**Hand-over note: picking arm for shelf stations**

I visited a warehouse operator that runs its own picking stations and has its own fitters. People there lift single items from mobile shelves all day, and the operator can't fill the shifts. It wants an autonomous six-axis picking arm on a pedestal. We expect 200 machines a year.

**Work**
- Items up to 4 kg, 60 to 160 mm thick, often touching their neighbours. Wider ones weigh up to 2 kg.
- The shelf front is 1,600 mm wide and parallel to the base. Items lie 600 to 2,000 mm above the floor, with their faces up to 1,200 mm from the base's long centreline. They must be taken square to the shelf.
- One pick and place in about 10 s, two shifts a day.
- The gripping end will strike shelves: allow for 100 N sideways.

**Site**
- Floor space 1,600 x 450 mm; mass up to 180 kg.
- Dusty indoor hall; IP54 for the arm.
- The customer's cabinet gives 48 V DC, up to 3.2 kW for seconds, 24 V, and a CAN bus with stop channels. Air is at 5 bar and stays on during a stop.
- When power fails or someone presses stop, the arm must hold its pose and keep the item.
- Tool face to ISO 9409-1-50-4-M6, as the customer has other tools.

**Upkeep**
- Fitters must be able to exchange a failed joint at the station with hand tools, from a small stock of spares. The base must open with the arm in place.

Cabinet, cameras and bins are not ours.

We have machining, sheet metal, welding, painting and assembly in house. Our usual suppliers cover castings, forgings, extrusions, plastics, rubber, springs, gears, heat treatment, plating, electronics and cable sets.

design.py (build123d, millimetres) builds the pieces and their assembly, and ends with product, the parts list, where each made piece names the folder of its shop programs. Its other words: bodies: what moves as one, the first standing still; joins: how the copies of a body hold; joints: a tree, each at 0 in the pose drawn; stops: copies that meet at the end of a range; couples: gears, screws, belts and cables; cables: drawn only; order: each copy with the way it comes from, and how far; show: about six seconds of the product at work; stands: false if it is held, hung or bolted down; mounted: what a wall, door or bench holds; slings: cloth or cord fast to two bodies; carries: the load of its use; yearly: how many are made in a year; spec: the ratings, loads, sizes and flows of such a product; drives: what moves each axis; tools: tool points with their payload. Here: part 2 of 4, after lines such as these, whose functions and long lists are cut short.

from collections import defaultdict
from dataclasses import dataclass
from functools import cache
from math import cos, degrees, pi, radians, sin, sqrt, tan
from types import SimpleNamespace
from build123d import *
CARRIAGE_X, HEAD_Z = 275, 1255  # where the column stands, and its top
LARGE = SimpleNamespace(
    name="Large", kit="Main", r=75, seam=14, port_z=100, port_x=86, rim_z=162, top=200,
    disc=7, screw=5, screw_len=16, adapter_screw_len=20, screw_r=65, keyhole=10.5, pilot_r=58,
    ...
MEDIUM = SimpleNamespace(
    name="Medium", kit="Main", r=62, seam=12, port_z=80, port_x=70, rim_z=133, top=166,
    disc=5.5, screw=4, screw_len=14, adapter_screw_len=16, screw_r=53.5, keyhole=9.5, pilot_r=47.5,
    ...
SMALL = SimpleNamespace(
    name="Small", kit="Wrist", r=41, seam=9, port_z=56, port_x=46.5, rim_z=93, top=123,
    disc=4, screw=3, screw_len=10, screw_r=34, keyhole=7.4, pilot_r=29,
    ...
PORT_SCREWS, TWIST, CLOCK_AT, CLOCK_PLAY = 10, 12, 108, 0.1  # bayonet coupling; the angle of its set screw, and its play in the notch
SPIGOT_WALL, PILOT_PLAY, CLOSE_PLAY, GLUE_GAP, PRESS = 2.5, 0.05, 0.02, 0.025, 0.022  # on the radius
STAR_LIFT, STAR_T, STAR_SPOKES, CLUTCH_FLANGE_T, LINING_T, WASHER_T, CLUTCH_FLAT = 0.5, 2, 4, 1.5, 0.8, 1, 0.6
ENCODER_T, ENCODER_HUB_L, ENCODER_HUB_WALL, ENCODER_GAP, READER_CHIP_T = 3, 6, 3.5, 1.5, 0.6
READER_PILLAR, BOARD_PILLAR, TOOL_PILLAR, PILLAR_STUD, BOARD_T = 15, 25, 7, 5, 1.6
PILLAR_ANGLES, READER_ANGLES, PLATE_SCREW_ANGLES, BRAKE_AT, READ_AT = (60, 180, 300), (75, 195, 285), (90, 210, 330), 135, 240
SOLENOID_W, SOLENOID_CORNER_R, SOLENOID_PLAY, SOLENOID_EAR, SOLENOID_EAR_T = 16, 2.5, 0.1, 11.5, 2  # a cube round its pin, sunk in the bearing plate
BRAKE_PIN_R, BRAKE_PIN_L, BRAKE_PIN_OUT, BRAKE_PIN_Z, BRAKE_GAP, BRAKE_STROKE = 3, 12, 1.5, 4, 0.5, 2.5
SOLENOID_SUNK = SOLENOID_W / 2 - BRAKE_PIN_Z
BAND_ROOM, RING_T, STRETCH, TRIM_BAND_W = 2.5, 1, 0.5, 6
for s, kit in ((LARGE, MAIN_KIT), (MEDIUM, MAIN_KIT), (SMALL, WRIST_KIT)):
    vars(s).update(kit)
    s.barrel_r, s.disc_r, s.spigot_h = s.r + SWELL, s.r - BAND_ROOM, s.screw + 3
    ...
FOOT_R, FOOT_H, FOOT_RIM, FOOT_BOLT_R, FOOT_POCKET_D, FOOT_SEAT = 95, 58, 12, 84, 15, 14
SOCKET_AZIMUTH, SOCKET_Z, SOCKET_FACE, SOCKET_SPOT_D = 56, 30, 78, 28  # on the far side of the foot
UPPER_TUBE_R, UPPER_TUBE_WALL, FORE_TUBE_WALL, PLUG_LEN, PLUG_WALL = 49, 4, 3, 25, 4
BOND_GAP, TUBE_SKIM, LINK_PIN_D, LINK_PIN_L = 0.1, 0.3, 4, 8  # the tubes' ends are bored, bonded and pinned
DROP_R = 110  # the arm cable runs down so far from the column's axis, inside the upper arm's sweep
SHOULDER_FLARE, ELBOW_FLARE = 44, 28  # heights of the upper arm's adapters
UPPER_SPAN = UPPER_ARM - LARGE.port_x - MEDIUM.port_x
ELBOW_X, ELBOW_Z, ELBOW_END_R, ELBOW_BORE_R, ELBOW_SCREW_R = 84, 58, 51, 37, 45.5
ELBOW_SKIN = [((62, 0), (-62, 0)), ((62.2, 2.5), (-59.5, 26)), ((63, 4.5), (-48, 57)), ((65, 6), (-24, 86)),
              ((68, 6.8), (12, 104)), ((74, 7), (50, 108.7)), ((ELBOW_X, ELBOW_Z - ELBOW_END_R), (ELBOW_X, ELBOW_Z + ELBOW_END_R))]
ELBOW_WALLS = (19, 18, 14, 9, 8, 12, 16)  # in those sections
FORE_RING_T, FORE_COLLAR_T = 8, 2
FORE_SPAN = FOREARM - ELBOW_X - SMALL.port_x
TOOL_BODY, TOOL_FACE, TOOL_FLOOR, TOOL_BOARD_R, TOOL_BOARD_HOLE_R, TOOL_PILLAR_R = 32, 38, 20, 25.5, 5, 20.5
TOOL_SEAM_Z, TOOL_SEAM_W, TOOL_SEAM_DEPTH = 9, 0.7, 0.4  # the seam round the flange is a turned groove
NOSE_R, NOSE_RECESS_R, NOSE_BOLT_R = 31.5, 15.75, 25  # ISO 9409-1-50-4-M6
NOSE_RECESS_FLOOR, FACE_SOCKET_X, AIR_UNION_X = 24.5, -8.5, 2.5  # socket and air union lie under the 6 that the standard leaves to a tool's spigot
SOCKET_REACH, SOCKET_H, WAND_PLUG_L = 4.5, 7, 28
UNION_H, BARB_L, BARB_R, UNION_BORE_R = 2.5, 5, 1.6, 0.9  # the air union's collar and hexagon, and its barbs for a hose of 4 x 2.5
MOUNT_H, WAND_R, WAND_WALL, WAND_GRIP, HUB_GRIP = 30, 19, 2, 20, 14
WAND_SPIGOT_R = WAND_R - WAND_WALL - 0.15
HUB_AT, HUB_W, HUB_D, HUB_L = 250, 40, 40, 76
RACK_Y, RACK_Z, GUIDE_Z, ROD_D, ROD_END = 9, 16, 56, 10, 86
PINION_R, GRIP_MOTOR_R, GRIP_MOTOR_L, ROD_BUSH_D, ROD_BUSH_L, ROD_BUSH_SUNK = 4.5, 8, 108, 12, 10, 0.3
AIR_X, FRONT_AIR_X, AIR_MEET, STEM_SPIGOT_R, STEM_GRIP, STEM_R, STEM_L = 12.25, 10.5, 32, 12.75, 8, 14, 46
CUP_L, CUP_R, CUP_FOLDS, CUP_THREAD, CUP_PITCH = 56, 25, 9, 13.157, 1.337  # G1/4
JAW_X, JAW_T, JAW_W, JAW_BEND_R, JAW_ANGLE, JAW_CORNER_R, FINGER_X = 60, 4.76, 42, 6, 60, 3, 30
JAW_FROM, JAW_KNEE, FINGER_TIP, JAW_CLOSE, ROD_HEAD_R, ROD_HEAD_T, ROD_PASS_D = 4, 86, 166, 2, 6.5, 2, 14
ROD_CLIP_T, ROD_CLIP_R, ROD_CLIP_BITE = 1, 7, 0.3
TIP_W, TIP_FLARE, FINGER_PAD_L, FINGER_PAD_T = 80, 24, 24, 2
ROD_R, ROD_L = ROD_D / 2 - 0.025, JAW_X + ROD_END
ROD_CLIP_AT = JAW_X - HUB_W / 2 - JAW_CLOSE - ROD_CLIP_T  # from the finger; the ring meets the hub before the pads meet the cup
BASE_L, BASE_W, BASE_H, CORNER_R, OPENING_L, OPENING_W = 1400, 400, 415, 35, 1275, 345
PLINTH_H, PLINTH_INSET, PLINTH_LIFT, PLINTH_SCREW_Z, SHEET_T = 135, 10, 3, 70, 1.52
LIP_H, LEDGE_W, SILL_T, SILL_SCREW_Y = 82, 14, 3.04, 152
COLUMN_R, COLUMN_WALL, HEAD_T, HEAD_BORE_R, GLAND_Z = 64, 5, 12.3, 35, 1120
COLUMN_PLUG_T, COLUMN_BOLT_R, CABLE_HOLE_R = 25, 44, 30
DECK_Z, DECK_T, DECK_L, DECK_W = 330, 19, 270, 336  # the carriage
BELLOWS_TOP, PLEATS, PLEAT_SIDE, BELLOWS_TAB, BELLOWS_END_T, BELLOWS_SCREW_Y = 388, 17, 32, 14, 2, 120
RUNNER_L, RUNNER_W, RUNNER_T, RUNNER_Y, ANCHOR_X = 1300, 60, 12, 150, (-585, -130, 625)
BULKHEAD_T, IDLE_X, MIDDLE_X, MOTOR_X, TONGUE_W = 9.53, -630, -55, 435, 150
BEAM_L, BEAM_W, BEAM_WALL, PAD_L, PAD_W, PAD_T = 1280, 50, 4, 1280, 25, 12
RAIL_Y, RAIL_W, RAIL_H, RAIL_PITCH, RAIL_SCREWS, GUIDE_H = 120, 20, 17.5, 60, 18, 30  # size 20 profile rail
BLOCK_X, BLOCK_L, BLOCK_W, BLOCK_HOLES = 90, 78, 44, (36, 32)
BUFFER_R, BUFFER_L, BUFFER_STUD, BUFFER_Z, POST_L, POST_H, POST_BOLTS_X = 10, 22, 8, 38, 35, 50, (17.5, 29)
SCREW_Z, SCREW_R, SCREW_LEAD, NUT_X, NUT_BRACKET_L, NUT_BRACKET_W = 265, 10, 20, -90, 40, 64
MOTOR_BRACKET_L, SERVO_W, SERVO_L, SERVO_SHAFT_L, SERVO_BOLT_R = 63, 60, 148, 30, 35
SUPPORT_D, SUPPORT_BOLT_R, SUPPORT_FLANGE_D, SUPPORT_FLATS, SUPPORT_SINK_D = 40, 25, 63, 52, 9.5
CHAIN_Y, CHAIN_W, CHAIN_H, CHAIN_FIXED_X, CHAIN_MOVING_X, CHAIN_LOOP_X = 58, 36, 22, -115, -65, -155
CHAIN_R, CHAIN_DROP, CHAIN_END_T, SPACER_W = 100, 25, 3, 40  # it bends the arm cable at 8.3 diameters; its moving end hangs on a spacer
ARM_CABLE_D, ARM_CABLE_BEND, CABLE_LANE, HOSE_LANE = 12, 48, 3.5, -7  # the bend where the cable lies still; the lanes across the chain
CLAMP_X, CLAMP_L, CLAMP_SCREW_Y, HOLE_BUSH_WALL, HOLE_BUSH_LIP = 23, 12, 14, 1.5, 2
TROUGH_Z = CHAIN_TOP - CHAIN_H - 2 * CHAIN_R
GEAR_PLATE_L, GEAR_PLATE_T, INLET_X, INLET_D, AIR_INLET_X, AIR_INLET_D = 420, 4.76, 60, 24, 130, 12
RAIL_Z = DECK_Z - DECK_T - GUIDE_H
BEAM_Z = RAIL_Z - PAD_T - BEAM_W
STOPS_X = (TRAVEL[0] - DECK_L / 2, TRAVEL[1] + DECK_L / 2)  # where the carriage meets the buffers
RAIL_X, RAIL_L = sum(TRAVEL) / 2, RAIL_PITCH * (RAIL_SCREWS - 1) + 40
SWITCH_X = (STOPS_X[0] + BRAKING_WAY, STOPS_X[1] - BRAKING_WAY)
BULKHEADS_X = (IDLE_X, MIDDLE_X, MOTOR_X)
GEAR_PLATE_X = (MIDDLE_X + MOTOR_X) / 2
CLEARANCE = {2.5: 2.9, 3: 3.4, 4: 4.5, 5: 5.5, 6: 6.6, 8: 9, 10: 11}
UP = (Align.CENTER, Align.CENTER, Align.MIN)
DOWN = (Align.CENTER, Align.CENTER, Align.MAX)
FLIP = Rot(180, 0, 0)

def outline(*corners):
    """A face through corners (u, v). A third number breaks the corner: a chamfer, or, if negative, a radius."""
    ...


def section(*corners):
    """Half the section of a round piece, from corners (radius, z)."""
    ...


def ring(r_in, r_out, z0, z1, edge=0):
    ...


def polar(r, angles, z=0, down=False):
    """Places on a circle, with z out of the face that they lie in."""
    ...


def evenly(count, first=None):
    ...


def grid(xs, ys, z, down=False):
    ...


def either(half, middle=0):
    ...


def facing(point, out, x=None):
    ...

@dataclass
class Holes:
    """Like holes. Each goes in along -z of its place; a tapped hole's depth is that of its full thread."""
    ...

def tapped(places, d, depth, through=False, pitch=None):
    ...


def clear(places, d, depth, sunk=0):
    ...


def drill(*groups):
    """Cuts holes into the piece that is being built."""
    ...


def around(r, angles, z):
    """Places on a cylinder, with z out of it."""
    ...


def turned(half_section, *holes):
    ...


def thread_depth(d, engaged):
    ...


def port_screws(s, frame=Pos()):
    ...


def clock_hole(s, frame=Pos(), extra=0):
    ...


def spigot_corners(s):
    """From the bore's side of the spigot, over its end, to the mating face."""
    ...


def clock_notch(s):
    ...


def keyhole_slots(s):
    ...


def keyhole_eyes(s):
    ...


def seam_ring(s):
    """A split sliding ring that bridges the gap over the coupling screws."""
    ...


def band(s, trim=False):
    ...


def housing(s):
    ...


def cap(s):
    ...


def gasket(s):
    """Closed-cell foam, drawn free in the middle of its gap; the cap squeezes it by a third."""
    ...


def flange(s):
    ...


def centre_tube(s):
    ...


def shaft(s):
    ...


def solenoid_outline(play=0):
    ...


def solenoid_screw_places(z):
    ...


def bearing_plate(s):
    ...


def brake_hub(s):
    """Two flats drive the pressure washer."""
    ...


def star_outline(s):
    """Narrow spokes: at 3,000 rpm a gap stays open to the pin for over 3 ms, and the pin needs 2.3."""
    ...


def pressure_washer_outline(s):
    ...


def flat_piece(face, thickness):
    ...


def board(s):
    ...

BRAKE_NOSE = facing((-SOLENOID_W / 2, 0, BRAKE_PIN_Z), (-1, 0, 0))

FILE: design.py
# The coil has 40 ohm and 20 mm2 of copper. The board gives it the full 48 V for 50 ms, while the motor eases the star off the pin:
# 1,430 ampere-turns pull 5.8 N across the open gap (3.4 when hot), against 2 N of spring. Chopped to 8 V and 1.6 W, it holds 8 N (4.8) against 3.
def make_brake_solenoid():
    with BuildPart() as piece:
        extrude(Pos(0, 0, -SOLENOID_SUNK) * solenoid_outline(), amount=SOLENOID_W)
        with BuildSketch():
            SlotCenterToCenter(2 * SOLENOID_EAR, 6.5, rotation=90)
        extrude(amount=SOLENOID_EAR_T)
        with Locations(BRAKE_NOSE):
            Cylinder(BRAKE_PIN_R + 0.03, BRAKE_PIN_L - BRAKE_PIN_OUT, align=DOWN, mode=Mode.SUBTRACT)
        drill(clear(solenoid_screw_places(SOLENOID_EAR_T), 3, SOLENOID_EAR_T))
    return piece.part


def motor_encoder_ring(s):
    return turned(ring(s.seat_r + PRESS + GLUE_GAP, s.encoder_r, 0, ENCODER_T))


def encoder_hub_threads(s):
    return tapped(around(s.tube_neck_r + ENCODER_HUB_WALL, (BRAKE_AT, READ_AT), ENCODER_HUB_L - 2), 2.5, ENCODER_HUB_WALL + 0.3, through=True)


def output_encoder_ring(s):
    """Its hub stands on the centre tube's shoulder and is held by two set screws."""
    bore, hub = s.tube_neck_r + 0.01, s.tube_neck_r + ENCODER_HUB_WALL
    return turned(section((bore, 0, 0.3), (s.encoder_r, 0), (s.encoder_r, 2), (hub, 2), (hub, ENCODER_HUB_L), (bore, ENCODER_HUB_L)), encoder_hub_threads(s))


def reader_holes(s):
    return Holes(polar(s.reader_pillar_r, READER_ANGLES, BOARD_T), 3.2, BOARD_T, through=True)


def encoder_reader(s):
    """Reads the motor's ring below it and the output's ring above it."""
    with BuildPart() as piece:
        with BuildSketch():
            Circle(s.encoder_r + 4)
            for angle in READER_ANGLES:
                with Locations(*polar(s.reader_pillar_r / 2, [angle])):
                    SlotCenterToCenter(s.reader_pillar_r, 8)
            Circle(s.tube_r + 1.5, mode=Mode.SUBTRACT)
        extrude(amount=BOARD_T)
        with Locations(*polar(s.encoder_r - 2.5, [READ_AT], BOARD_T / 2)):
            Box(4, 5, BOARD_T + 2 * READER_CHIP_T)
        drill(reader_holes(s))
    return piece.part


SIZES = {s.name: s for s in (LARGE, MEDIUM, SMALL)}


def make_large_housing():
    return housing(LARGE)


def make_large_cap():
    return cap(LARGE)


def make_large_gasket():
    return gasket(LARGE)


def make_large_flange():
    return flange(LARGE)


def make_large_centre_tube():
    return centre_tube(LARGE)


def make_large_shaft():
    return shaft(LARGE)


def make_large_bearing_plate():
    return bearing_plate(LARGE)


def make_large_seam_ring():
    return seam_ring(LARGE)


def make_large_band():
    return band(LARGE)


def make_medium_housing():
    return housing(MEDIUM)


def make_medium_cap():
    return cap(MEDIUM)


def make_medium_gasket():
    return gasket(MEDIUM)


def make_medium_flange():
    return flange(MEDIUM)


def make_medium_centre_tube():
    return centre_tube(MEDIUM)


def make_medium_shaft():
    return shaft(MEDIUM)


def make_medium_bearing_plate():
    return bearing_plate(MEDIUM)


def make_medium_seam_ring():
    return seam_ring(MEDIUM)


def make_medium_band():
    return band(MEDIUM)


def make_small_housing():
    return housing(SMALL)


def make_small_cap():
    return cap(SMALL)


def make_small_gasket():
    return gasket(SMALL)


def make_small_flange():
    return flange(SMALL)


def make_small_centre_tube():
    return centre_tube(SMALL)


def make_small_shaft():
    return shaft(SMALL)


def make_small_bearing_plate():
    return bearing_plate(SMALL)


def make_small_seam_ring():
    return seam_ring(SMALL)


def make_small_band():
    return band(SMALL)


def make_large_trim_band():
    return band(LARGE, trim=True)


def make_medium_trim_band():
    return band(MEDIUM, trim=True)


def make_main_brake_hub():
    return brake_hub(LARGE)


def make_main_brake_star():
    return flat_piece(star_outline(LARGE), STAR_T)


def make_main_pressure_washer():
    return flat_piece(pressure_washer_outline(LARGE), WASHER_T)


def make_main_drive_board():
    return board(LARGE)


def make_wrist_brake_hub():
    return brake_hub(SMALL)


def make_wrist_brake_star():
    return flat_piece(star_outline(SMALL), STAR_T)


def make_wrist_pressure_washer():
    return flat_piece(pressure_washer_outline(SMALL), WASHER_T)


def make_wrist_drive_board():
    return board(SMALL)


# ================================================================ foot and links
def foot_section():
    return section((LARGE.pilot_r, 0, 0.5), (FOOT_R, 0, 1), (FOOT_R, FOOT_RIM), (LARGE.r, FOOT_H), (LARGE.pilot_r, FOOT_H, 0.5))


FOOT_PORT = Pos(0, 0, FOOT_H)
FOOT_SOCKET = facing((SOCKET_FACE, 0, SOCKET_Z), (1, 0, 0), (0, 1, 0))
FOOT_BOLT_ANGLES, FOOT_DOWEL_ANGLES = evenly(4), (90, 270)


def foot_bolt_holes():
    return clear(polar(FOOT_BOLT_R, FOOT_BOLT_ANGLES, down=True), 8, FOOT_SEAT)


def foot_dowel_holes():
    return Holes(polar(FOOT_BOLT_R, FOOT_DOWEL_ANGLES, down=True), 6.02, 9, "ream")


def foot_socket_hole():
    return tapped([FOOT_SOCKET], 20, SOCKET_FACE - LARGE.pilot_r + 1, through=True, pitch=1.5)


def make_foot():
    with BuildPart() as piece:
        revolve(foot_section(), Axis.Z)
        with BuildSketch(Plane.XY.offset(FOOT_SEAT)):
            with Locations(*polar(FOOT_BOLT_R + FOOT_POCKET_D, FOOT_BOLT_ANGLES)):
                SlotCenterToCenter(2 * FOOT_POCKET_D, FOOT_POCKET_D)
        extrude(amount=FOOT_H, mode=Mode.SUBTRACT)
        with Locations(FOOT_SOCKET):
            Cylinder(SOCKET_SPOT_D / 2, FOOT_R - SOCKET_FACE, align=UP, mode=Mode.SUBTRACT)
        drill(foot_bolt_holes(), foot_dowel_holes(), foot_socket_hole(), port_screws(LARGE, FOOT_PORT), clock_hole(LARGE, FOOT_PORT, 3))
    return piece.part


UPPER_PLUG_R, FORE_PLUG_R = (r - wall + TUBE_SKIM - BOND_GAP for r, wall in ((UPPER_TUBE_R, UPPER_TUBE_WALL), (SMALL.r, FORE_TUBE_WALL)))
LINK_PIN_ANGLES = (90, 270)


def plug_pin_holes(r, shoulder):
    """Two pins clock each plug in its tube, so that the joints at the link's ends are parallel."""
    return Holes(around(r, LINK_PIN_ANGLES, shoulder + PLUG_LEN / 2), LINK_PIN_D + 0.02, PLUG_WALL + 0.5, "ream", True)


def adapter_section(s, height):
    """A flare from a port to the upper arm's tube, with a rebate for the band and a plug that is bonded in the tube."""
    spigot, seat, plug = spigot_corners(s), s.disc_r + RING_T, UPPER_PLUG_R
    bore, waist = plug - PLUG_WALL, height * 0.7
    return section(*spigot, (seat, 0), (seat, TRIM_BAND_W), (s.r, TRIM_BAND_W), (s.r, TRIM_BAND_W + 3, -2), (UPPER_TUBE_R, waist, -height / 2.5), (UPPER_TUBE_R, height),
                   (plug, height), (plug, height + PLUG_LEN, 1), (bore, height + PLUG_LEN), (bore, min(waist, spigot[0][0] - bore)), (spigot[0][0], 0))


def adapter_holes(s, height):
    return clear(polar(s.screw_r, evenly(PORT_SCREWS), height), s.screw, height, height - s.adapter_screw_len + s.engaged)


def adapter(s, height):
    with BuildPart() as piece:
        revolve(adapter_section(s, height), Axis.Z)
        extrude(clock_notch(s), amount=s.spigot_h - 1, mode=Mode.SUBTRACT)
        drill(adapter_holes(s, height), plug_pin_holes(UPPER_PLUG_R, height))
    return piece.part


def make_shoulder_adapter():
    return adapter(LARGE, SHOULDER_FLARE)


def make_elbow_adapter():
    return adapter(MEDIUM, ELBOW_FLARE)


UPPER_TUBE_L = UPPER_SPAN - SHOULDER_FLARE - ELBOW_FLARE
FORE_TUBE_L = FORE_SPAN - FORE_RING_T - SMALL.seam - FORE_COLLAR_T
UPPER_TUBE, FORE_TUBE = (UPPER_TUBE_R, UPPER_TUBE_WALL, UPPER_TUBE_L), (SMALL.r, FORE_TUBE_WALL, FORE_TUBE_L)


def link_pin_holes(r, wall, length):
    return Holes([p for z in (PLUG_LEN / 2, length - PLUG_LEN / 2) for p in around(r, LINK_PIN_ANGLES, z)], LINK_PIN_D - 0.02, wall + 0.3, "ream", True)


def link_tube(r, wall, length):
    bore, seat, depth = r - wall, r - wall + TUBE_SKIM, PLUG_LEN + 1
    return turned(section((seat, 0, 0.5), (r, 0), (r, length), (seat, length, 0.5), (seat, length - depth), (bore, length - depth), (bore, depth), (seat, depth)), link_pin_holes(r, wall, length))


def make_upper_arm_tube():
    return link_tube(*UPPER_TUBE)


def make_forearm_tube():
    return link_tube(*FORE_TUBE)


LABEL_W, LABEL_T = 60, 0.2


def make_warning_label():
    """Stuck on the forearm's side, and drawn as it lies there."""
    r = SMALL.r + GLUE_GAP
    with BuildPart() as piece:
        revolve(ring(r, r + LABEL_T, 0, LABEL_W), Axis.Z)
        Box(2 * r, LABEL_W, LABEL_W, align=(Align.MIN, Align.CENTER, Align.MIN), mode=Mode.INTERSECT)
    return piece.part


def elbow_loft(walls=0):
    """The outside; with walls=1, the room inside."""
    circles = []
    for ((x0, z0), (x1, z1)), wall in zip(ELBOW_SKIN, ELBOW_WALLS):
        inside, outside = Vector(x0, 0, z0), Vector(x1, 0, z1)
        across = (inside - outside).normalized()
        circles.append(Wire.make_circle((inside - outside).length / 2 - wall * walls, Plane((inside + outside) / 2, (0, 1, 0), across.cross(Vector(0, 1, 0)))))
    return Solid.make_loft(circles)


ELBOW_OUTLET = facing((ELBOW_X, 0, ELBOW_Z), (1, 0, 0), (0, 0, 1))
ELBOW_SEATS = ((FLIP, MEDIUM.pilot_r, MEDIUM.spigot_h + 0.5), (ELBOW_OUTLET, ELBOW_BORE_R, 5))  # frame, radius, depth


def elbow_outlet_holes():
    return tapped([ELBOW_OUTLET * p for p in polar(ELBOW_SCREW_R, evenly(8))], 4, thread_depth(4, 8.4))


def make_elbow():
    with BuildPart() as piece:
        add(elbow_loft())
        add(elbow_loft(walls=1), mode=Mode.SUBTRACT)
        for frame, r, depth in ELBOW_SEATS:
            with Locations(frame):
                Cylinder(r, depth, align=DOWN, mode=Mode.SUBTRACT)
        drill(port_screws(MEDIUM, FLIP), clock_hole(MEDIUM, FLIP, 0.5), elbow_outlet_holes())
    return piece.part


def forearm_ring_section():
    bore, pilot, top = FORE_PLUG_R - PLUG_WALL, ELBOW_BORE_R - PILOT_PLAY, FORE_RING_T + PLUG_LEN
    return section((bore, -4), (pilot, -4, 0.5), (pilot, 0), (ELBOW_END_R, 0, 0.3), (ELBOW_END_R, FORE_RING_T, 1), (FORE_PLUG_R, FORE_RING_T), (FORE_PLUG_R, top, 1), (bore, top))


def forearm_ring_holes():
    return clear(polar(ELBOW_SCREW_R, evenly(8), FORE_RING_T), 4, FORE_RING_T, 4.4)


def make_forearm_ring():
    return turned(forearm_ring_section(), forearm_ring_holes(), plug_pin_holes(FORE_PLUG_R, FORE_RING_T))


WRIST_NECK_R = 27


def forearm_end_section(neck_r=WRIST_NECK_R):
    """A keyhole flange for the first wrist joint, a neck for the spanner, a collar and a plug."""
    s, collar, spigot = SMALL, SMALL.seam + FORE_COLLAR_T, spigot_corners(SMALL)
    neck = [(neck_r, s.disc), (neck_r, s.seam)] if neck_r else [(s.disc_r, s.seam)]
    return section(*spigot, (s.disc_r, 0, 0.3), *([(s.disc_r, s.disc)] if neck_r else []), *neck, (s.r, s.seam), (s.r, collar), (FORE_PLUG_R, collar), (FORE_PLUG_R, collar + PLUG_LEN, 1),
                   (FORE_PLUG_R - PLUG_WALL, collar + PLUG_LEN), (FORE_PLUG_R - PLUG_WALL, collar + 3), (22, collar + 3), (22, 0), (spigot[0][0], 0))


def make_forearm_end():
    with BuildPart() as piece:
        revolve(forearm_end_section(), Axis.Z)
        extrude(keyhole_slots(SMALL), amount=SMALL.disc, mode=Mode.SUBTRACT)
        extrude(clock_notch(SMALL), amount=SMALL.spigot_h - 1, mode=Mode.SUBTRACT)
        drill(keyhole_eyes(SMALL), plug_pin_holes(FORE_PLUG_R, SMALL.seam + FORE_COLLAR_T))
    return piece.part


# ================================================================ tool flange, wand and gripper
def tool_flange_section(hollow=True):
    s, nose, floor = SMALL, NOSE_R - CLOSE_PLAY, SMALL.r - TOOL_SEAM_DEPTH
    seam = [(s.r, TOOL_SEAM_Z), (floor, TOOL_SEAM_Z), (floor, TOOL_SEAM_Z + TOOL_SEAM_W), (s.r, TOOL_SEAM_Z + TOOL_SEAM_W)] * hollow
    inside = [(NOSE_RECESS_R, TOOL_FACE, 0.5), (NOSE_RECESS_R, NOSE_RECESS_FLOOR), (0, NOSE_RECESS_FLOOR), (0, TOOL_FLOOR), (s.pilot_r, TOOL_FLOOR), (s.pilot_r, 0, 0.5)]
    return section((s.r, 0, 0.3), *seam, (s.r, TOOL_BODY, 1.5), (nose, TOOL_BODY), (nose, TOOL_FACE, 0.5), *(inside if hollow else [(0, TOOL_FACE), (0, 0)]))


TOOL_PILLAR_ANGLES = (0, 110, 250)
TOOL_SOCKET = Rot(0, 0, 90) * facing((SMALL.r, 0, TOOL_BODY - 6.5), (1, 0, 0))
TOOL_BOARD_Z, TOOL_WIRE_Y = TOOL_FLOOR - TOOL_PILLAR, 22
AIR_UNION, FACE_SOCKET = (Pos(x, 0, NOSE_RECESS_FLOOR) for x in (AIR_UNION_X, FACE_SOCKET_X))
TOOL_PLUGS = {"power": (-18, 4), "bus": (-15, -7), "wand": (9, -14), "socket": (11, 14)}


def tool_face_holes():
    return [tapped(polar(NOSE_BOLT_R, evenly(4), TOOL_FACE), 6, thread_depth(6, 9)), Holes(polar(NOSE_BOLT_R, [0], TOOL_FACE), 6, 8, "ream"),
            tapped([AIR_UNION, FACE_SOCKET], 8, NOSE_RECESS_FLOOR - TOOL_FLOOR, through=True, pitch=1)]


def tool_back_holes():
    return [port_screws(SMALL, FLIP), tapped(polar(TOOL_PILLAR_R, TOOL_PILLAR_ANGLES, TOOL_FLOOR, down=True), 3, thread_depth(3, PILLAR_STUD)),
            Holes(grid([0], [TOOL_WIRE_Y], TOOL_FLOOR, down=True), 8, 8.5)]


def tool_side_holes():
    """The clocking screw, and the side socket with its way to the board."""
    return [clock_hole(SMALL, FLIP), tapped([TOOL_SOCKET], 8, 9, pitch=1), Holes([TOOL_SOCKET], 4, SMALL.r - TOOL_WIRE_Y - 2, through=True)]


def make_tool_flange():
    return turned(tool_flange_section(), *tool_face_holes(), *tool_back_holes(), *tool_side_holes())


def tool_board_holes():
    return Holes(polar(TOOL_PILLAR_R, TOOL_PILLAR_ANGLES, BOARD_T), 3.2, BOARD_T, through=True)


def make_tool_board():
    return turned(ring(TOOL_BOARD_HOLE_R, TOOL_BOARD_R, 0, BOARD_T), tool_board_holes())


MOUNT_RECESS = TOOL_FACE - TOOL_BODY - 0.2
MOUNT_Z = TOOL_FACE - MOUNT_RECESS
WAND_Z = MOUNT_Z + MOUNT_H
WAND_L = HUB_AT - WAND_Z
MOUNT_BORE_R, MOUNT_ROOM_R, MOUNT_ROOM_H = 12, 16, 24.5


def wand_mount_section():
    """A recess for the flange's nose, room for the wand's plug, and a spigot for the tube."""
    end = MOUNT_H + WAND_GRIP
    return section((NOSE_R + 0.01, 0, 0.5), (SMALL.r, 0, 0.5), (SMALL.r, MOUNT_H, -4), (WAND_SPIGOT_R, MOUNT_H), (WAND_SPIGOT_R, end, 0.8), (MOUNT_BORE_R, end, 0.5),
                   (MOUNT_BORE_R, MOUNT_ROOM_H), (MOUNT_ROOM_R, MOUNT_ROOM_H), (MOUNT_ROOM_R, MOUNT_RECESS), (NOSE_R + 0.01, MOUNT_RECESS))


MOUNT_SCREW_ANGLES, HUB_SCREW_ANGLES = evenly(4, 0), evenly(4)  # between the mount's bolts, and between the hub's air passages


def spigot_threads(angles, z, bore_r):
    """Four screws hold and clock each end of the wand"""
    return tapped(around(WAND_SPIGOT_R, angles, z), 4, WAND_SPIGOT_R - bore_r + 0.3, through=True)


def wand_mount_threads():
    return spigot_threads(MOUNT_SCREW_ANGLES, MOUNT_H + WAND_GRIP / 2, MOUNT_BORE_R)


def wand_mount_holes():
    return [clear(polar(NOSE_BOLT_R, evenly(4), MOUNT_H), 6, MOUNT_H - MOUNT_RECESS, MOUNT_H - MOUNT_RECESS - 16),
            Holes(polar(NOSE_BOLT_R, [0], MOUNT_RECESS, down=True), 6.02, 8, "ream")]


def make_wand_mount():
    return turned(wand_mount_section(), *wand_mount_holes(), wand_mount_threads())


def wand_vent():
    """Lets out the ejector's air."""
    return Holes([facing((WAND_R, 0, WAND_L - 85), (1, 0, 0))], 5, WAND_WALL + 1, through=True)


def wand_holes():
    return clear(around(WAND_R, MOUNT_SCREW_ANGLES, WAND_GRIP / 2) + around(WAND_R, HUB_SCREW_ANGLES, WAND_L - HUB_GRIP / 2), 4, WAND_WALL + 0.5)


def make_wand():
    return turned(ring(WAND_R - WAND_WALL, WAND_R, 0, WAND_L), wand_vent(), wand_holes())


def hub_outline():
    with BuildSketch() as sketch:
        RectangleRounded(HUB_W, HUB_D, 4)
    return sketch.face()


GRIP_MOTOR_END = RACK_Z - 8


def hub_rear_holes():
    """The bores for motor and pinion, the air passages, and the threads for ejector and vacuum switch."""
    air = grid(either(AIR_X), [0], -HUB_GRIP, down=True)
    return [Holes([Pos(0, 0, -HUB_GRIP) * FLIP], 2 * GRIP_MOTOR_R + 0.05, HUB_GRIP + GRIP_MOTOR_END, "mill"), Holes([Pos(0, 0, GRIP_MOTOR_END) * FLIP], 2 * PINION_R + 2, 14),
            Holes(air, 4.2, HUB_GRIP + AIR_MEET + 2), tapped(air, 5, 7)]


def hub_front_holes():
    """The stem's socket, and the passages that meet those from behind."""
    floor = HUB_L - STEM_GRIP - 3
    return [Holes([Pos(0, 0, HUB_L)], 2 * STEM_SPIGOT_R + 0.1, HUB_L - floor, "mill"), Holes(grid(either(FRONT_AIR_X), [0], floor), 4.2, floor - AIR_MEET + 3)]


def hub_side_holes():
    rods = [facing((HUB_W / 2, way * RACK_Y, z), (1, 0, 0)) for way in (-1, 1) for z in (RACK_Z, GUIDE_Z)]
    return [Holes(rods, ROD_BUSH_D, HUB_W, "ream", True)]


MOTOR_CLAMP = facing((0, HUB_D / 2, GRIP_MOTOR_END / 2), (0, 1, 0))


def hub_screw_holes():
    return [tapped([MOTOR_CLAMP], 4, HUB_D / 2 - GRIP_MOTOR_R + 0.5, through=True), spigot_threads(HUB_SCREW_ANGLES, -HUB_GRIP / 2, GRIP_MOTOR_R)]


def make_gripper_hub():
    with BuildPart() as piece:
        extrude(hub_outline(), amount=HUB_L)
        revolve(section((0, -HUB_GRIP), (WAND_SPIGOT_R, -HUB_GRIP, 0.5), (WAND_SPIGOT_R, 0), (0, 0)), Axis.Z)
        drill(*hub_rear_holes(), *hub_front_holes(), *hub_side_holes(), *hub_screw_holes())
    return piece.part


def make_rod_bush():
    return turned(ring(ROD_D / 2 + 0.01, ROD_BUSH_D / 2 + 0.02, -ROD_BUSH_L, 0, 0.3))


def stem_section():
    bore = stem_thread().core_d / 2
    return section((bore, -STEM_GRIP), (STEM_SPIGOT_R, -STEM_GRIP, 0.5), (STEM_SPIGOT_R, 0), (STEM_R, 0), (STEM_R, STEM_L, 1), (bore, STEM_L))


def stem_thread():
    return tapped([Pos(0, 0, STEM_L)], CUP_THREAD, 13, pitch=CUP_PITCH)


def make_cup_stem():
    return turned(stem_section(), stem_thread())


def make_suction_cup():
    """Four and a half bellows on a G1/4 fitting."""
    folds = [(CUP_R - 10 if k % 2 == 0 else CUP_R - 1, 7 + 5 * k) for k in range(CUP_FOLDS)]
    outside = [(CUP_THREAD / 2, -10), (CUP_THREAD / 2, 0), (STEM_R - 1, 0), *folds, (CUP_R, CUP_L)]
    return turned(section(*outside, (CUP_R - 2, CUP_L), *((r - 2.5, z) for r, z in folds[::-1]), (4, 7), (4, -10)))


def bent_section(corners, thickness, radius):
    """Sheet along a line of corners, which is its right-hand face, with that inside radius at each bend."""
    points = [Vector(*c) for c in corners]
    ways = [(b - a).normalized() for a, b in zip(points, points[1:])]
    lefts = [Vector(-w.Y, w.X) for w in ways]
    near, far = [corners[0]], [tuple(points[0] + lefts[0] * thickness)[:2]]
    for point, a, b in zip(points[1:], lefts, lefts[1:]):
        turns_left = a.cross(b).Z > 0
        other = point + (a + b) * (thickness / (1 + a.dot(b)))
        near.append((point.X, point.Y, -radius - thickness * turns_left))
        far.append((other.X, other.Y, -radius - thickness * (not turns_left)))
    return outline(*near, corners[-1], tuple(points[-1] + lefts[-1] * thickness)[:2], *far[::-1])


# The finger's inner face, (z, x) from its root to its tip.
JAW_LINE = [(JAW_FROM, JAW_X), (JAW_KNEE, JAW_X), (JAW_KNEE + (JAW_X - FINGER_X) / tan(radians(JAW_ANGLE)), FINGER_X), (FINGER_TIP, FINGER_X)]


def jaw_screw_places():
    return [facing((JAW_X + JAW_T, RACK_Y, z), (1, 0, 0)) for z in (RACK_Z, GUIDE_Z)]


def jaw_holes():
    return clear(jaw_screw_places(), 5, JAW_T)


def jaw_passages():
    """The other finger's rods pass through them."""
    return Holes([Pos(0, -2 * RACK_Y, 0) * p for p in jaw_screw_places()], ROD_PASS_D, JAW_T, through=True)


def finger_corners(root, tip):
    """Seen on its face: narrow from the root, then flaring to a tip that steadies a wide item."""
    wide = tip - FINGER_PAD_L - 4
    half = [(root, JAW_W / 2, -JAW_CORNER_R), (wide - TIP_FLARE, JAW_W / 2, -10), (wide, TIP_W / 2, -5), (tip, TIP_W / 2, -JAW_CORNER_R)]
    return [*((z, -y, r) for z, y, r in half), *half[::-1]]


def make_finger():
    with BuildPart() as piece:
        extrude(Plane.ZX * bent_section(JAW_LINE, JAW_T, JAW_BEND_R), amount=TIP_W, both=True)
        extrude(Plane.ZY * outline(*finger_corners(JAW_FROM, FINGER_TIP)), amount=2 * JAW_X, both=True, mode=Mode.INTERSECT)
        drill(jaw_holes(), jaw_passages())
    return piece.part


def finger_pad_outline():
    with BuildSketch() as sketch:
        RectangleRounded(FINGER_PAD_L, TIP_W, JAW_CORNER_R)
    return sketch.face()


def make_finger_pad():
    return flat_piece(finger_pad_outline(), FINGER_PAD_T)


def rod_thread():
    return tapped([FLIP], 5, 9)


def rod_groove():
    return ROD_CLIP_AT - 0.1, ROD_CLIP_AT + ROD_CLIP_T + 0.1


def guide_rod_section():
    r, floor, (z0, z1) = ROD_R, ROD_R - ROD_CLIP_BITE, rod_groove()
    return section((0, 0), (r, 0, 0.3), (r, z0), (floor, z0), (floor, z1), (r, z1), (r, ROD_L - ROD_HEAD_T), (ROD_HEAD_R, ROD_L - ROD_HEAD_T), (ROD_HEAD_R, ROD_L), (0, ROD_L))


def make_rod_clip():
    return turned(ring(ROD_R - ROD_CLIP_BITE, ROD_CLIP_R, 0, ROD_CLIP_T))


def make_guide_rod():
    return turned(guide_rod_section(), rod_thread())

def make_rack():
    """A round rack; its teeth are drawn as a flat"""
    with BuildPart() as piece:
        Cylinder(ROD_R, ROD_L, align=UP)
        with Locations((0, RACK_Y - PINION_R - 0.4, JAW_X - HUB_W / 2)):
            Box(ROD_D, 3, ROD_L, align=(Align.CENTER, Align.MIN, Align.MIN), mode=Mode.SUBTRACT)
        drill(rod_thread())
    return piece.part


SPINDLE_R, SPINDLE_FLAT, SPINDLE_L = 2, 1.5, 12


def make_pinion():
    """Its D-shaped bore carries the torque; it slides on, with retaining compound, so that no force goes through the gear motor."""
    with BuildPart() as piece:
        with BuildSketch():
            Circle(PINION_R)
            Circle(SPINDLE_R, mode=Mode.SUBTRACT)
            with Locations((SPINDLE_FLAT + 1, 0)):
                Rectangle(2, 2 * SPINDLE_R)
        extrude(amount=4, both=True)
    return piece.part


def make_finger_motor():
    return turned(section((0, -GRIP_MOTOR_L), (GRIP_MOTOR_R, -GRIP_MOTOR_L, 0.5), (GRIP_MOTOR_R, 0), (SPINDLE_R + 0.05, 0), (SPINDLE_R + 0.05, -6), (0, -6)))


def make_finger_motor_shaft():
    with BuildPart() as piece:
        revolve(section((0, -5.9), (SPINDLE_R - GLUE_GAP, -5.9), (SPINDLE_R - GLUE_GAP, SPINDLE_L, 0.2), (0, SPINDLE_L)), Axis.Z)
        with Locations((SPINDLE_FLAT - GLUE_GAP + 1, 0, 1)):
            Box(2, 2 * SPINDLE_R, SPINDLE_L, align=UP, mode=Mode.SUBTRACT)
    return piece.part


EJECTOR_L, SENSOR_L = 40, 26


def make_vacuum_switch():
    return turned(section((0, 5), (2.5, 5), (2.5, 0), (4, 0), (4, -SENSOR_L, 1), (0, -SENSOR_L)))


def make_ejector():
    return turned(section((1.5, 5), (2.5, 5), (2.5, 0), (4, 0), (4, -EJECTOR_L + 8), (3.3, -EJECTOR_L + 7), (3.3, -EJECTOR_L), (1.5, -EJECTOR_L)))


def make_socket(thread, reach, collar, height, bore=0):
    """A round panel socket or air fitting, its thread below z = 0."""
    r = thread / 2
    return turned(section((bore / 2, -reach), (r, -reach), (r, 0), (collar / 2, 0), (collar / 2, 3), (r, 3), (r, height), (r - 1.5, height), (r - 1.5, 3), (bore / 2, 3)))


def make_tool_socket():
    """Its hexagon takes a 9 mm socket."""
    with BuildPart() as piece:
        revolve(section((0, -SOCKET_REACH), (4, -SOCKET_REACH), (4, SOCKET_H), (2.5, SOCKET_H), (2.5, 3), (0, 3)), Axis.Z)
        with BuildSketch():
            RegularPolygon(4.5, 6, major_radius=False, rotation=30)
        extrude(amount=3)
    return piece.part


def make_air_union():
    """Its hexagon takes a 7 mm socket. A hose is pushed over each barb, and is drawn only as far as the tip"""
    neck = BARB_R - 0.3
    back, front = ([(neck, z), (neck, z + way * BARB_L / 2), (BARB_R, z + way * BARB_L / 2), (neck - 0.1, z + way * BARB_L), (UNION_BORE_R, z + way * BARB_L)]
                   for z, way in ((-SOCKET_REACH, -1), (UNION_H, 1)))
    with BuildPart() as piece:
        revolve(section(*back[::-1], (4, -SOCKET_REACH), (4, 0), (4.5, 0), (4.5, 0.5), (neck, 0.5), *front[1:]), Axis.Z)
        with BuildSketch():
            RegularPolygon(3.5, 6, major_radius=False, rotation=30)
            Circle(UNION_BORE_R, mode=Mode.SUBTRACT)
        extrude(amount=UNION_H)
    return piece.part


def make_wand_plug():
    """Its long ring nut stands out of the flange's recess."""
    return turned(section((4, 3.5), (5, 3.5, 0.3), (5, 22), (4.5, 22), (4.5, 25), (2.5, WAND_PLUG_L), (1.3, WAND_PLUG_L), (1.3, SOCKET_H), (4, SOCKET_H)))


def make_socket_cap():
    """A knurled dust cap."""
    with BuildPart() as piece:
        revolve(section((4, 3.2), (6, 3.2, 0.3), (6, 13, 0.8), (0, 13), (0, 7), (4, 7)), Axis.Z)
        with Locations(*polar(6, evenly(20), 4.5)):
            Box(0.6, 0.6, 9, rotation=(0, 0, 45), align=UP, mode=Mode.SUBTRACT)
    return piece.part


ARM_PLUG_DROP, ELBOW_GLAND_R, ELBOW_GLAND_NUT = 45, 40, 18


def make_arm_plug():
    """Angled, so that the cable hangs close to the column. Its ring nut screws onto the foot's socket."""
    z, bore = DROP_R - SOCKET_FACE, ARM_CABLE_D / 2 + 0.1
    leg = section((0, 0), (10.4, 0), (10.4, 26), (9, 28), (9, 38), (7.5, ARM_PLUG_DROP), (bore, ARM_PLUG_DROP), (bore, 15), (0, 15))
    with BuildPart() as piece:
        revolve(section((10, 5), (13, 5, 0.8), (13, 19, 0.8), (11, 19), (11, z + 11, -4), (0, z + 11), (0, 15), (10, 15)), Axis.Z)
        revolve(Pos(0, 0, z) * Rot(90, 0, 0) * leg, Axis((0, 0, z), (0, 1, 0)))
    return piece.part


def make_elbow_gland():
    """A swept elbow that leads the cable out of the column and upward."""
    bore, start = ARM_CABLE_D / 2 + 0.2, DROP_R - COLUMN_R - ELBOW_GLAND_R
    with BuildPart() as piece:
        revolve(ring(bore, 10, -6, 0), Axis.Z)
        with BuildSketch():
            RegularPolygon(12, 6, major_radius=False)
            Circle(bore, mode=Mode.SUBTRACT)
        extrude(amount=start)
        with BuildSketch(Plane.XY.offset(start)):
            Circle(9)
            Circle(bore, mode=Mode.SUBTRACT)
        revolve(axis=Axis((0, ELBOW_GLAND_R, start), (-1, 0, 0)), revolution_arc=90)
        with BuildSketch(Plane((0, ELBOW_GLAND_R, start + ELBOW_GLAND_R), z_dir=(0, 1, 0))):
            Circle(11.5)
            Circle(bore, mode=Mode.SUBTRACT)
        extrude(amount=ELBOW_GLAND_NUT)
    return piece.part


def make_gland(d):
    flats, nut_r, height, bore = {12: (15, 8.4, 22, 3.3), 16: (19, 10.6, 25, 5), 20: (24, 13, 27, 6.2)}[d]
    with BuildPart() as piece:
        revolve(section((bore, -8), (d / 2, -8), (d / 2, 5.5), (nut_r, 5.5), (nut_r, height, -4), (bore, height)), Axis.Z)
        with BuildSketch():
            RegularPolygon(flats / 2, 6, major_radius=False)
            Circle(bore, mode=Mode.SUBTRACT)
        extrude(amount=3.5)
    return piece.part


# ================================================================ column and carriage
COLUMN_L = HEAD_Z - HEAD_T - DECK_Z
COLUMN_GLAND = facing((COLUMN_R, 0, GLAND_Z - DECK_Z), (1, 0, 0), (0, 1, 0))


def column_gland_hole():
    return tapped([COLUMN_GLAND], 20, COLUMN_WALL + 1.5, through=True, pitch=1.5)


def make_column():
    return turned(ring(COLUMN_R - COLUMN_WALL, COLUMN_R, 0, COLUMN_L), column_gland_hole())


def column_head_outline():
    with BuildSketch() as sketch:
        Circle(FOOT_R)
        Circle(HEAD_BORE_R, mode=Mode.SUBTRACT)
    return sketch.face()


def column_head_holes():
    return [tapped(polar(FOOT_BOLT_R, FOOT_BOLT_ANGLES, HEAD_T), 8, HEAD_T, through=True), Holes(polar(FOOT_BOLT_R, FOOT_DOWEL_ANGLES, HEAD_T), 5.98, HEAD_T, "ream", True)]


def make_column_head():
    with BuildPart() as piece:
        extrude(column_head_outline(), amount=HEAD_T)
        drill(*column_head_holes())
    return piece.part


def column_plug_section(stock=0):
    rim = COLUMN_R - COLUMN_WALL - 0.2
    return section((CABLE_HOLE_R, -stock, 1 + stock), (rim, -stock, 3 + stock), (rim, COLUMN_PLUG_T, 1), (CABLE_HOLE_R, COLUMN_PLUG_T, 1))


def column_plug_holes():
    return tapped(polar(COLUMN_BOLT_R, evenly(8), down=True), 10, COLUMN_PLUG_T, through=True)


def make_column_plug():
    return turned(column_plug_section(), column_plug_holes())


BLOCK_PLACES = grid(either(BLOCK_X), either(RAIL_Y), 0)
NUT_BOLTS = (either(11), either(23))


def chain_screw_places(z):
    return grid([8], either(12), z)


def clamp_screw_places(z):
    return grid([CLAMP_X], either(CLAMP_SCREW_Y), z)


def chain_fixings(z):
    return chain_screw_places(z) + clamp_screw_places(z)


def block_screw_places(z):
    return grid(either(BLOCK_HOLES[0] / 2), either(BLOCK_HOLES[1] / 2), z)


def bellows_screw_places(x, z):
    return grid([x], either(BELLOWS_SCREW_Y), z)


def carriage_top_holes():
    # Sunk screws for the guide blocks and the nut
    return [Holes([Pos(0, 0, DECK_T)], 2 * CABLE_HOLE_R, DECK_T, "mill", True),
            clear([b * p for b in BLOCK_PLACES for p in block_screw_places(DECK_T)], 5, DECK_T, 8),
            clear([Pos(NUT_X, 0, 0) * p for p in grid(*NUT_BOLTS, DECK_T)], 6, DECK_T, 8),
            tapped([p for x in either(DECK_L / 2 - BELLOWS_TAB / 2) for p in bellows_screw_places(x, DECK_T)], 5, thread_depth(5, 8))]


def carriage_under_holes():
    return [clear(polar(COLUMN_BOLT_R, evenly(8), down=True), 10, DECK_T, 10.5),
            tapped([Pos(CHAIN_MOVING_X, CHAIN_Y, 0) * FLIP * p for p in chain_fixings(0)], 4, thread_depth(4, 8))]


def make_carriage():
    with BuildPart() as piece:
        Box(DECK_L, DECK_W, DECK_T, align=UP)
        drill(*carriage_top_holes(), *carriage_under_holes())
    return piece.part


SPACER_SPAN = (-25, CLAMP_X + CLAMP_L / 2)


def chain_spacer_holes():
    return clear(chain_fixings(CHAIN_DROP), 4, CHAIN_DROP)


def make_chain_spacer():
    """Carries the drag chain's moving end and its clamp, low enough for the cable to sweep up into the column."""
    with BuildPart() as piece:
        with Locations((sum(SPACER_SPAN) / 2, 0, 0)):
            Box(SPACER_SPAN[1] - SPACER_SPAN[0], SPACER_W, CHAIN_DROP, align=UP)
        drill(chain_spacer_holes())
    return piece.part


def make_hole_bush():
    """Lines the carriage's hole, with a rounded lip."""
    bore, seat = CABLE_HOLE_R - HOLE_BUSH_WALL, CABLE_HOLE_R + 0.02
    return turned(section((bore, -HOLE_BUSH_LIP, -1.8), (CABLE_HOLE_R + 3, -HOLE_BUSH_LIP), (CABLE_HOLE_R + 3, 0), (seat, 0), (seat, DECK_T - 1, 0.5), (bore, DECK_T - 1)))


NUT_BRACKET_TOP, NUT_BRACKET_BOTTOM, NUT_R, NUT_BOLT_R = DECK_Z - DECK_T - SCREW_Z, -32, 18, 23.5
NUT_FACE = facing((-NUT_BRACKET_L / 2, 0, 0), (-1, 0, 0), (0, 1, 0))
NUT_BOLT_ANGLES = (45, 135, 225, 315)


def nut_bracket_holes():
    return [Holes([NUT_FACE], 2 * NUT_R + 0.05, NUT_BRACKET_L, "mill", True), tapped([NUT_FACE * p for p in polar(NUT_BOLT_R, NUT_BOLT_ANGLES)], 5, thread_depth(5, 10)),
            tapped(grid(*NUT_BOLTS, NUT_BRACKET_TOP), 6, thread_depth(6, 9))]


def make_nut_bracket():
    with BuildPart() as piece:
        with Locations((0, 0, NUT_BRACKET_BOTTOM)):
            Box(NUT_BRACKET_L, NUT_BRACKET_W, NUT_BRACKET_TOP - NUT_BRACKET_BOTTOM, align=UP)
        drill(*nut_bracket_holes())
    return piece.part


# ================================================================ frame
GEAR_PLATE_BOLTS = either(GEAR_PLATE_L / 2 - 20)
PLINTH_HALF = BASE_W / 2 - PLINTH_INSET


def runner_holes():
    return [Holes(grid(ANCHOR_X, [0], RUNNER_T), 14, RUNNER_T, through=True),
            tapped(grid([GEAR_PLATE_X + x for x in GEAR_PLATE_BOLTS], [0], RUNNER_T), 5, RUNNER_T, through=True)]


def make_runner():
    """Its plain holes take M12 floor anchors."""
    with BuildPart() as piece:
        Box(RUNNER_L, RUNNER_W, RUNNER_T, align=UP)
        drill(*runner_holes())
    return piece.part


TIE_HOLES = [Pos(-115, 190), Pos(115, 190), Pos(0, 205)]  # for cable ties
# Glands in the bulkheads: the bulkhead's x, thread, y and height.
GLANDS = {"arm": (MIDDLE_X, 20, CHAIN_Y + CABLE_LANE, TROUGH_Z + CHAIN_H / 2), "air": (MIDDLE_X, 12, CHAIN_Y + CABLE_LANE - 25, TROUGH_Z + CHAIN_H / 2), "switch": (MIDDLE_X, 12, 125, 165),
          "servo": (MOTOR_X, 16, -25, 180), "encoder": (MOTOR_X, 12, 25, 180)}


def bulkhead_outline(seat_d=0):
    """Seen along the base: (y, height). With a seat it has a tongue, slotted so that the ball screw drops in; the support's pilot has room all round."""
    wide, narrow, top = PLINTH_HALF - SHEET_T, RAIL_Y + BEAM_W / 2, SCREW_Z + 36
    half = [(wide, RUNNER_T), (wide, PLINTH_H), (narrow, PLINTH_H), (narrow, BEAM_Z)] + ([(TONGUE_W / 2, BEAM_Z), (TONGUE_W / 2 - 30, top)] if seat_d else [])
    with BuildSketch() as sketch:
        add(outline(*half, *((-y, z) for y, z in half[::-1])))
        with Locations((-55, 90)):
            RectangleRounded(120, 90, 20, mode=Mode.SUBTRACT)
        with Locations(*TIE_HOLES):
            Circle(4, mode=Mode.SUBTRACT)
        if seat_d:
            with Locations((0, SCREW_Z)):
                Circle(seat_d / 2 + 0.5, mode=Mode.SUBTRACT)
                Rectangle(2 * SCREW_R + 2, SCREW_Z, align=(Align.CENTER, Align.MIN), mode=Mode.SUBTRACT)
    return sketch.face()


def bulkhead_edge_holes():
    """For the cover's sill, and for the plinth."""
    return [tapped([facing((y, PLINTH_H, BULKHEAD_T / 2), (0, 1, 0)) for y in either(SILL_SCREW_Y)], 5, thread_depth(5, 7)),
            tapped([facing((way * (PLINTH_HALF - SHEET_T), PLINTH_SCREW_Z, BULKHEAD_T / 2), (way, 0, 0)) for way in (-1, 1)], 5, thread_depth(5, 8.5))]


def bulkhead_gland_holes(x):
    return [tapped([Pos(y, z, BULKHEAD_T)], d, BULKHEAD_T, through=True, pitch=1.5) for at, d, y, z in GLANDS.values() if at == x]


def bulkhead_face_holes(motor):
    """Drilled from a jig that stands on the ground rail pads. Each support floats on its screws, and is tightened with the carriage run up to it."""
    centre = Pos(0, SCREW_Z, BULKHEAD_T)
    return [tapped([centre * p for p in polar(r, evenly(4))], 5, BULKHEAD_T, through=True) for r in (SUPPORT_BOLT_R, SERVO_BOLT_R)[:1 + motor]]


def bulkhead(x, seat_d=0):
    with BuildPart() as piece:
        extrude(bulkhead_outline(seat_d), amount=BULKHEAD_T)
        drill(*bulkhead_edge_holes(), *bulkhead_gland_holes(x), *(bulkhead_face_holes(x == MOTOR_X) if seat_d else []))
    return piece.part


def make_idle_bulkhead():
    return bulkhead(IDLE_X, SUPPORT_D)


def make_middle_bulkhead():
    return bulkhead(MIDDLE_X)


def make_motor_bulkhead():
    return bulkhead(MOTOR_X, SUPPORT_D)


SWITCH_BOLTS_Z = either(10, BEAM_W / 2)


def beam_holes():
    return tapped([facing((x, BEAM_W / 2, z), (0, 1, 0)) for x in SWITCH_X for z in SWITCH_BOLTS_Z], 4, BEAM_WALL, through=True)


def beam(holes=()):
    with BuildPart() as piece:
        with BuildSketch(Plane.YZ):
            with Locations((0, BEAM_W / 2)):
                RectangleRounded(BEAM_W, BEAM_W, 2 * BEAM_WALL)
                RectangleRounded(BEAM_W - 2 * BEAM_WALL, BEAM_W - 2 * BEAM_WALL, BEAM_WALL, mode=Mode.SUBTRACT)
        extrude(amount=BEAM_L / 2, both=True)
        drill(*holes)
    return piece.part


def make_front_beam():
    return beam()


def make_rear_beam():
    return beam([beam_holes()])


RAIL_HOLES_X = [RAIL_PITCH * (k - (RAIL_SCREWS - 1) / 2) for k in range(RAIL_SCREWS)]
POSTS = (Pos(STOPS_X[0] - BUFFER_L, 0, 0) * Rot(0, 0, 180), Pos(STOPS_X[1] + BUFFER_L, 0, 0))
BELLOWS_END_X = OPENING_L / 2 - 2 - BELLOWS_TAB
BUFFER_SEAT = facing((0, 0, BUFFER_Z), (-1, 0, 0))


def post_holes():
    return [clear(grid(POST_BOLTS_X, [0], POST_H), 6, POST_H), tapped([BUFFER_SEAT], 6, thread_depth(6, BUFFER_STUD))]


def make_buffer_post():
    with BuildPart() as piece:
        with Locations((POST_L / 2, 0, 0)):
            Box(POST_L, PAD_W, POST_H, align=UP)
        drill(*post_holes())
    return piece.part


def pad_holes():
    return [tapped(grid([RAIL_X + x for x in RAIL_HOLES_X] + [*either(BELLOWS_END_X + BELLOWS_TAB / 2)], [0], PAD_T), 5, PAD_T, through=True),
            tapped([post * p for post in POSTS for p in grid(POST_BOLTS_X, [0], PAD_T)], 6, PAD_T, through=True)]


def make_rail_pad():
    with BuildPart() as piece:
        Box(PAD_L, PAD_W, PAD_T, align=UP)
        drill(*pad_holes())
    return piece.part


TROUGH_L, TROUGH_W, TROUGH_T = MIDDLE_X - IDLE_X - BULKHEAD_T, 50, 8
TROUGH_X = (MIDDLE_X + IDLE_X) / 2


def trough_holes():
    return tapped([Pos(CHAIN_FIXED_X - TROUGH_X, 0, 0) * p for p in chain_fixings(0)], 4, TROUGH_T, through=True)


def make_chain_shelf():
    with BuildPart() as piece:
        Box(TROUGH_L, TROUGH_W, TROUGH_T, align=DOWN)
        drill(trough_holes())
    return piece.part


# On the gear plate: middle (x, y), and body (length, width, height). Each has two feet, beyond its ends.
UNIT_FOOT_T = 4
UNITS = {"Servo driver": ((0, -55), (170, 50, 130)), "Terminal block": ((-95, 70), (90, 45, 40)), "Air valve": ((10, 90), (60, 22, 45)), "Air filter": ((120, 90), (45, 45, 110)),
         "Air tank": ((0, -122), (330, 76, 77))}


def unit_screw_places(name, z):
    (x, y), (length, _, _) = UNITS[name]
    return grid(either(length / 2 + 7, x), [y], z)


def gear_plate_outline():
    with BuildSketch() as sketch:
        RectangleRounded(GEAR_PLATE_L, 2 * RUNNER_Y + 24, 6)
        with Locations(*grid(GEAR_PLATE_BOLTS, either(RUNNER_Y), 0)):
            Circle(CLEARANCE[5] / 2, mode=Mode.SUBTRACT)
    return sketch.face()


def gear_plate_holes():
    return tapped([p for name in UNITS for p in unit_screw_places(name, GEAR_PLATE_T)], 4, GEAR_PLATE_T, through=True)


def make_gear_plate():
    with BuildPart() as piece:
        extrude(gear_plate_outline(), amount=GEAR_PLATE_T)
        drill(gear_plate_holes())
    return piece.part


def make_unit(name):
    (x, y), (length, width, height) = UNITS[name]
    with BuildPart() as piece:
        with Locations((x, y, 0)):
            Box(length + 26, min(width, 24), UNIT_FOOT_T, align=UP)
            if name == "Air filter":
                Cylinder(width / 2 - 4, height, align=UP)
                with Locations((0, 0, height - 45)):
                    Box(length, width, 30, align=UP)
            elif name == "Air tank":
                with Locations((0, 0, height - width / 2)):
                    Cylinder(width / 2, length, rotation=(0, 90, 0))
            else:
                Box(length, width, height, align=UP)
        if name != "Air tank":
            with Locations(*grid([x + 8 * k for k in range(-(length // 20), length // 20 + 1)], [y], height)):
                Box(3, width - 12, 4, align=DOWN, mode=Mode.SUBTRACT)
        drill(clear(unit_screw_places(name, UNIT_FOOT_T), 4, UNIT_FOOT_T))
    return piece.part


def motor_bracket_outline():
    with BuildSketch() as sketch:
        RectangleRounded(SERVO_W, SERVO_W, 4)
    return sketch.face()


def motor_bracket_holes():
    """A bore that slips over the support's pilot, the servo's pilot, its bolts, and a window to the coupling."""
    top = Pos(0, 0, MOTOR_BRACKET_L)
    return [Holes([top], SUPPORT_D + 0.04, MOTOR_BRACKET_L, "mill", True), Holes([top], 50.04, 4, "mill"),
            clear(polar(SERVO_BOLT_R, evenly(4), MOTOR_BRACKET_L), 5, MOTOR_BRACKET_L),
            Holes([facing((0, SERVO_W / 2, 31), (0, 1, 0))], 25, 16, through=True)]


def make_motor_bracket():
    with BuildPart() as piece:
        extrude(motor_bracket_outline(), amount=MOTOR_BRACKET_L)
        drill(*motor_bracket_holes())
    return piece.part


# ================================================================ covers
# Cover and plinth are each two halves that meet in the middle of the ends and come off sideways, with the arm in place
PARTING = 0.4  # each half stops so far short of the middle


def shell_line(length, width):
    """Half the way round the outside, from the middle of one end to the middle of the other."""
    return [(-length / 2, -PARTING), (-length / 2, -width / 2), (length / 2, -width / 2), (length / 2, -PARTING)]


COVER_H = BASE_H - PLINTH_H
COVER_LINE, COVER_BEND_R = shell_line(BASE_L, BASE_W), CORNER_R - SHEET_T
PLINTH_LINE, PLINTH_BEND_R = shell_line(BASE_L - 2 * PLINTH_INSET, 2 * PLINTH_HALF), CORNER_R - PLINTH_INSET - SHEET_T
PLINTH_SHEET_H = PLINTH_H - PLINTH_LIFT - 0.5


def make_cover_side():
    with BuildPart() as piece:
        extrude(bent_section(COVER_LINE, SHEET_T, COVER_BEND_R), amount=COVER_H)
    return piece.part


def plinth_holes(back):
    """(x, height, diameter) in the long side. The back half is turned round, and takes the socket and the air inlet."""
    screws = [((-x if back else x), PLINTH_SCREW_Z - PLINTH_LIFT, CLEARANCE[5] + 0.5) for x in BULKHEADS_X]
    vents = [(-x, z, 8) for x in range(220, 361, 20) for z in (45, 65, 85)]
    return screws + ([(-INLET_X, PLINTH_SCREW_Z - PLINTH_LIFT, INLET_D + 0.4), (-AIR_INLET_X, PLINTH_SCREW_Z - PLINTH_LIFT, AIR_INLET_D + 0.4), *vents] if back else [])


def plinth(back):
    with BuildPart() as piece:
        extrude(bent_section(PLINTH_LINE, SHEET_T, PLINTH_BEND_R), amount=PLINTH_SHEET_H)
        with BuildSketch(Plane.XZ.offset(PLINTH_HALF)):
            for x, z, d in plinth_holes(back):
                with Locations((x, z)):
                    Circle(d / 2)
        extrude(amount=-SHEET_T, mode=Mode.SUBTRACT)
    return piece.part


def make_plinth_front():
    return plinth(False)


def make_plinth_back():
    return plinth(True)


RIM_Y, RIM_END_X = BASE_W / 2 - SHEET_T, OPENING_L / 2 + 2 * SHEET_T
# The rim's upper face (y, z): top, lip, and the ledge on which the bellows slide.
RIM_LINE = [(RIM_Y, 0), (OPENING_W / 2, 0), (OPENING_W / 2, SHEET_T - LIP_H), (OPENING_W / 2 - LEDGE_W, SHEET_T - LIP_H)]
# At the ends (x, z): top, lip, and a leg whose foot the bellows' screw clamps to the rail pad.
LEG_W, LEG_FLOOR, END_LIP_Y, END_LIP_H = 50, RAIL_Z + SHEET_T, OPENING_W / 2 - 0.2, LIP_H - 6
RIM_END_LINE = [(BASE_L / 2 - SHEET_T, 0), (OPENING_L / 2, 0), (OPENING_L / 2, LEG_FLOOR - BASE_H), (BELLOWS_END_X, LEG_FLOOR - BASE_H)]


def make_rim_side():
    with BuildPart() as piece:
        extrude(Plane.YZ * bent_section(RIM_LINE, SHEET_T, SHEET_T), amount=RIM_END_X, both=True)
    return piece.part


def rim_end_outline(side):
    far = RIM_END_LINE[0][0]
    return outline((RIM_END_X, side * PARTING), (far, side * PARTING), (far, side * RIM_Y, -COVER_BEND_R), (RIM_END_X, side * RIM_Y))
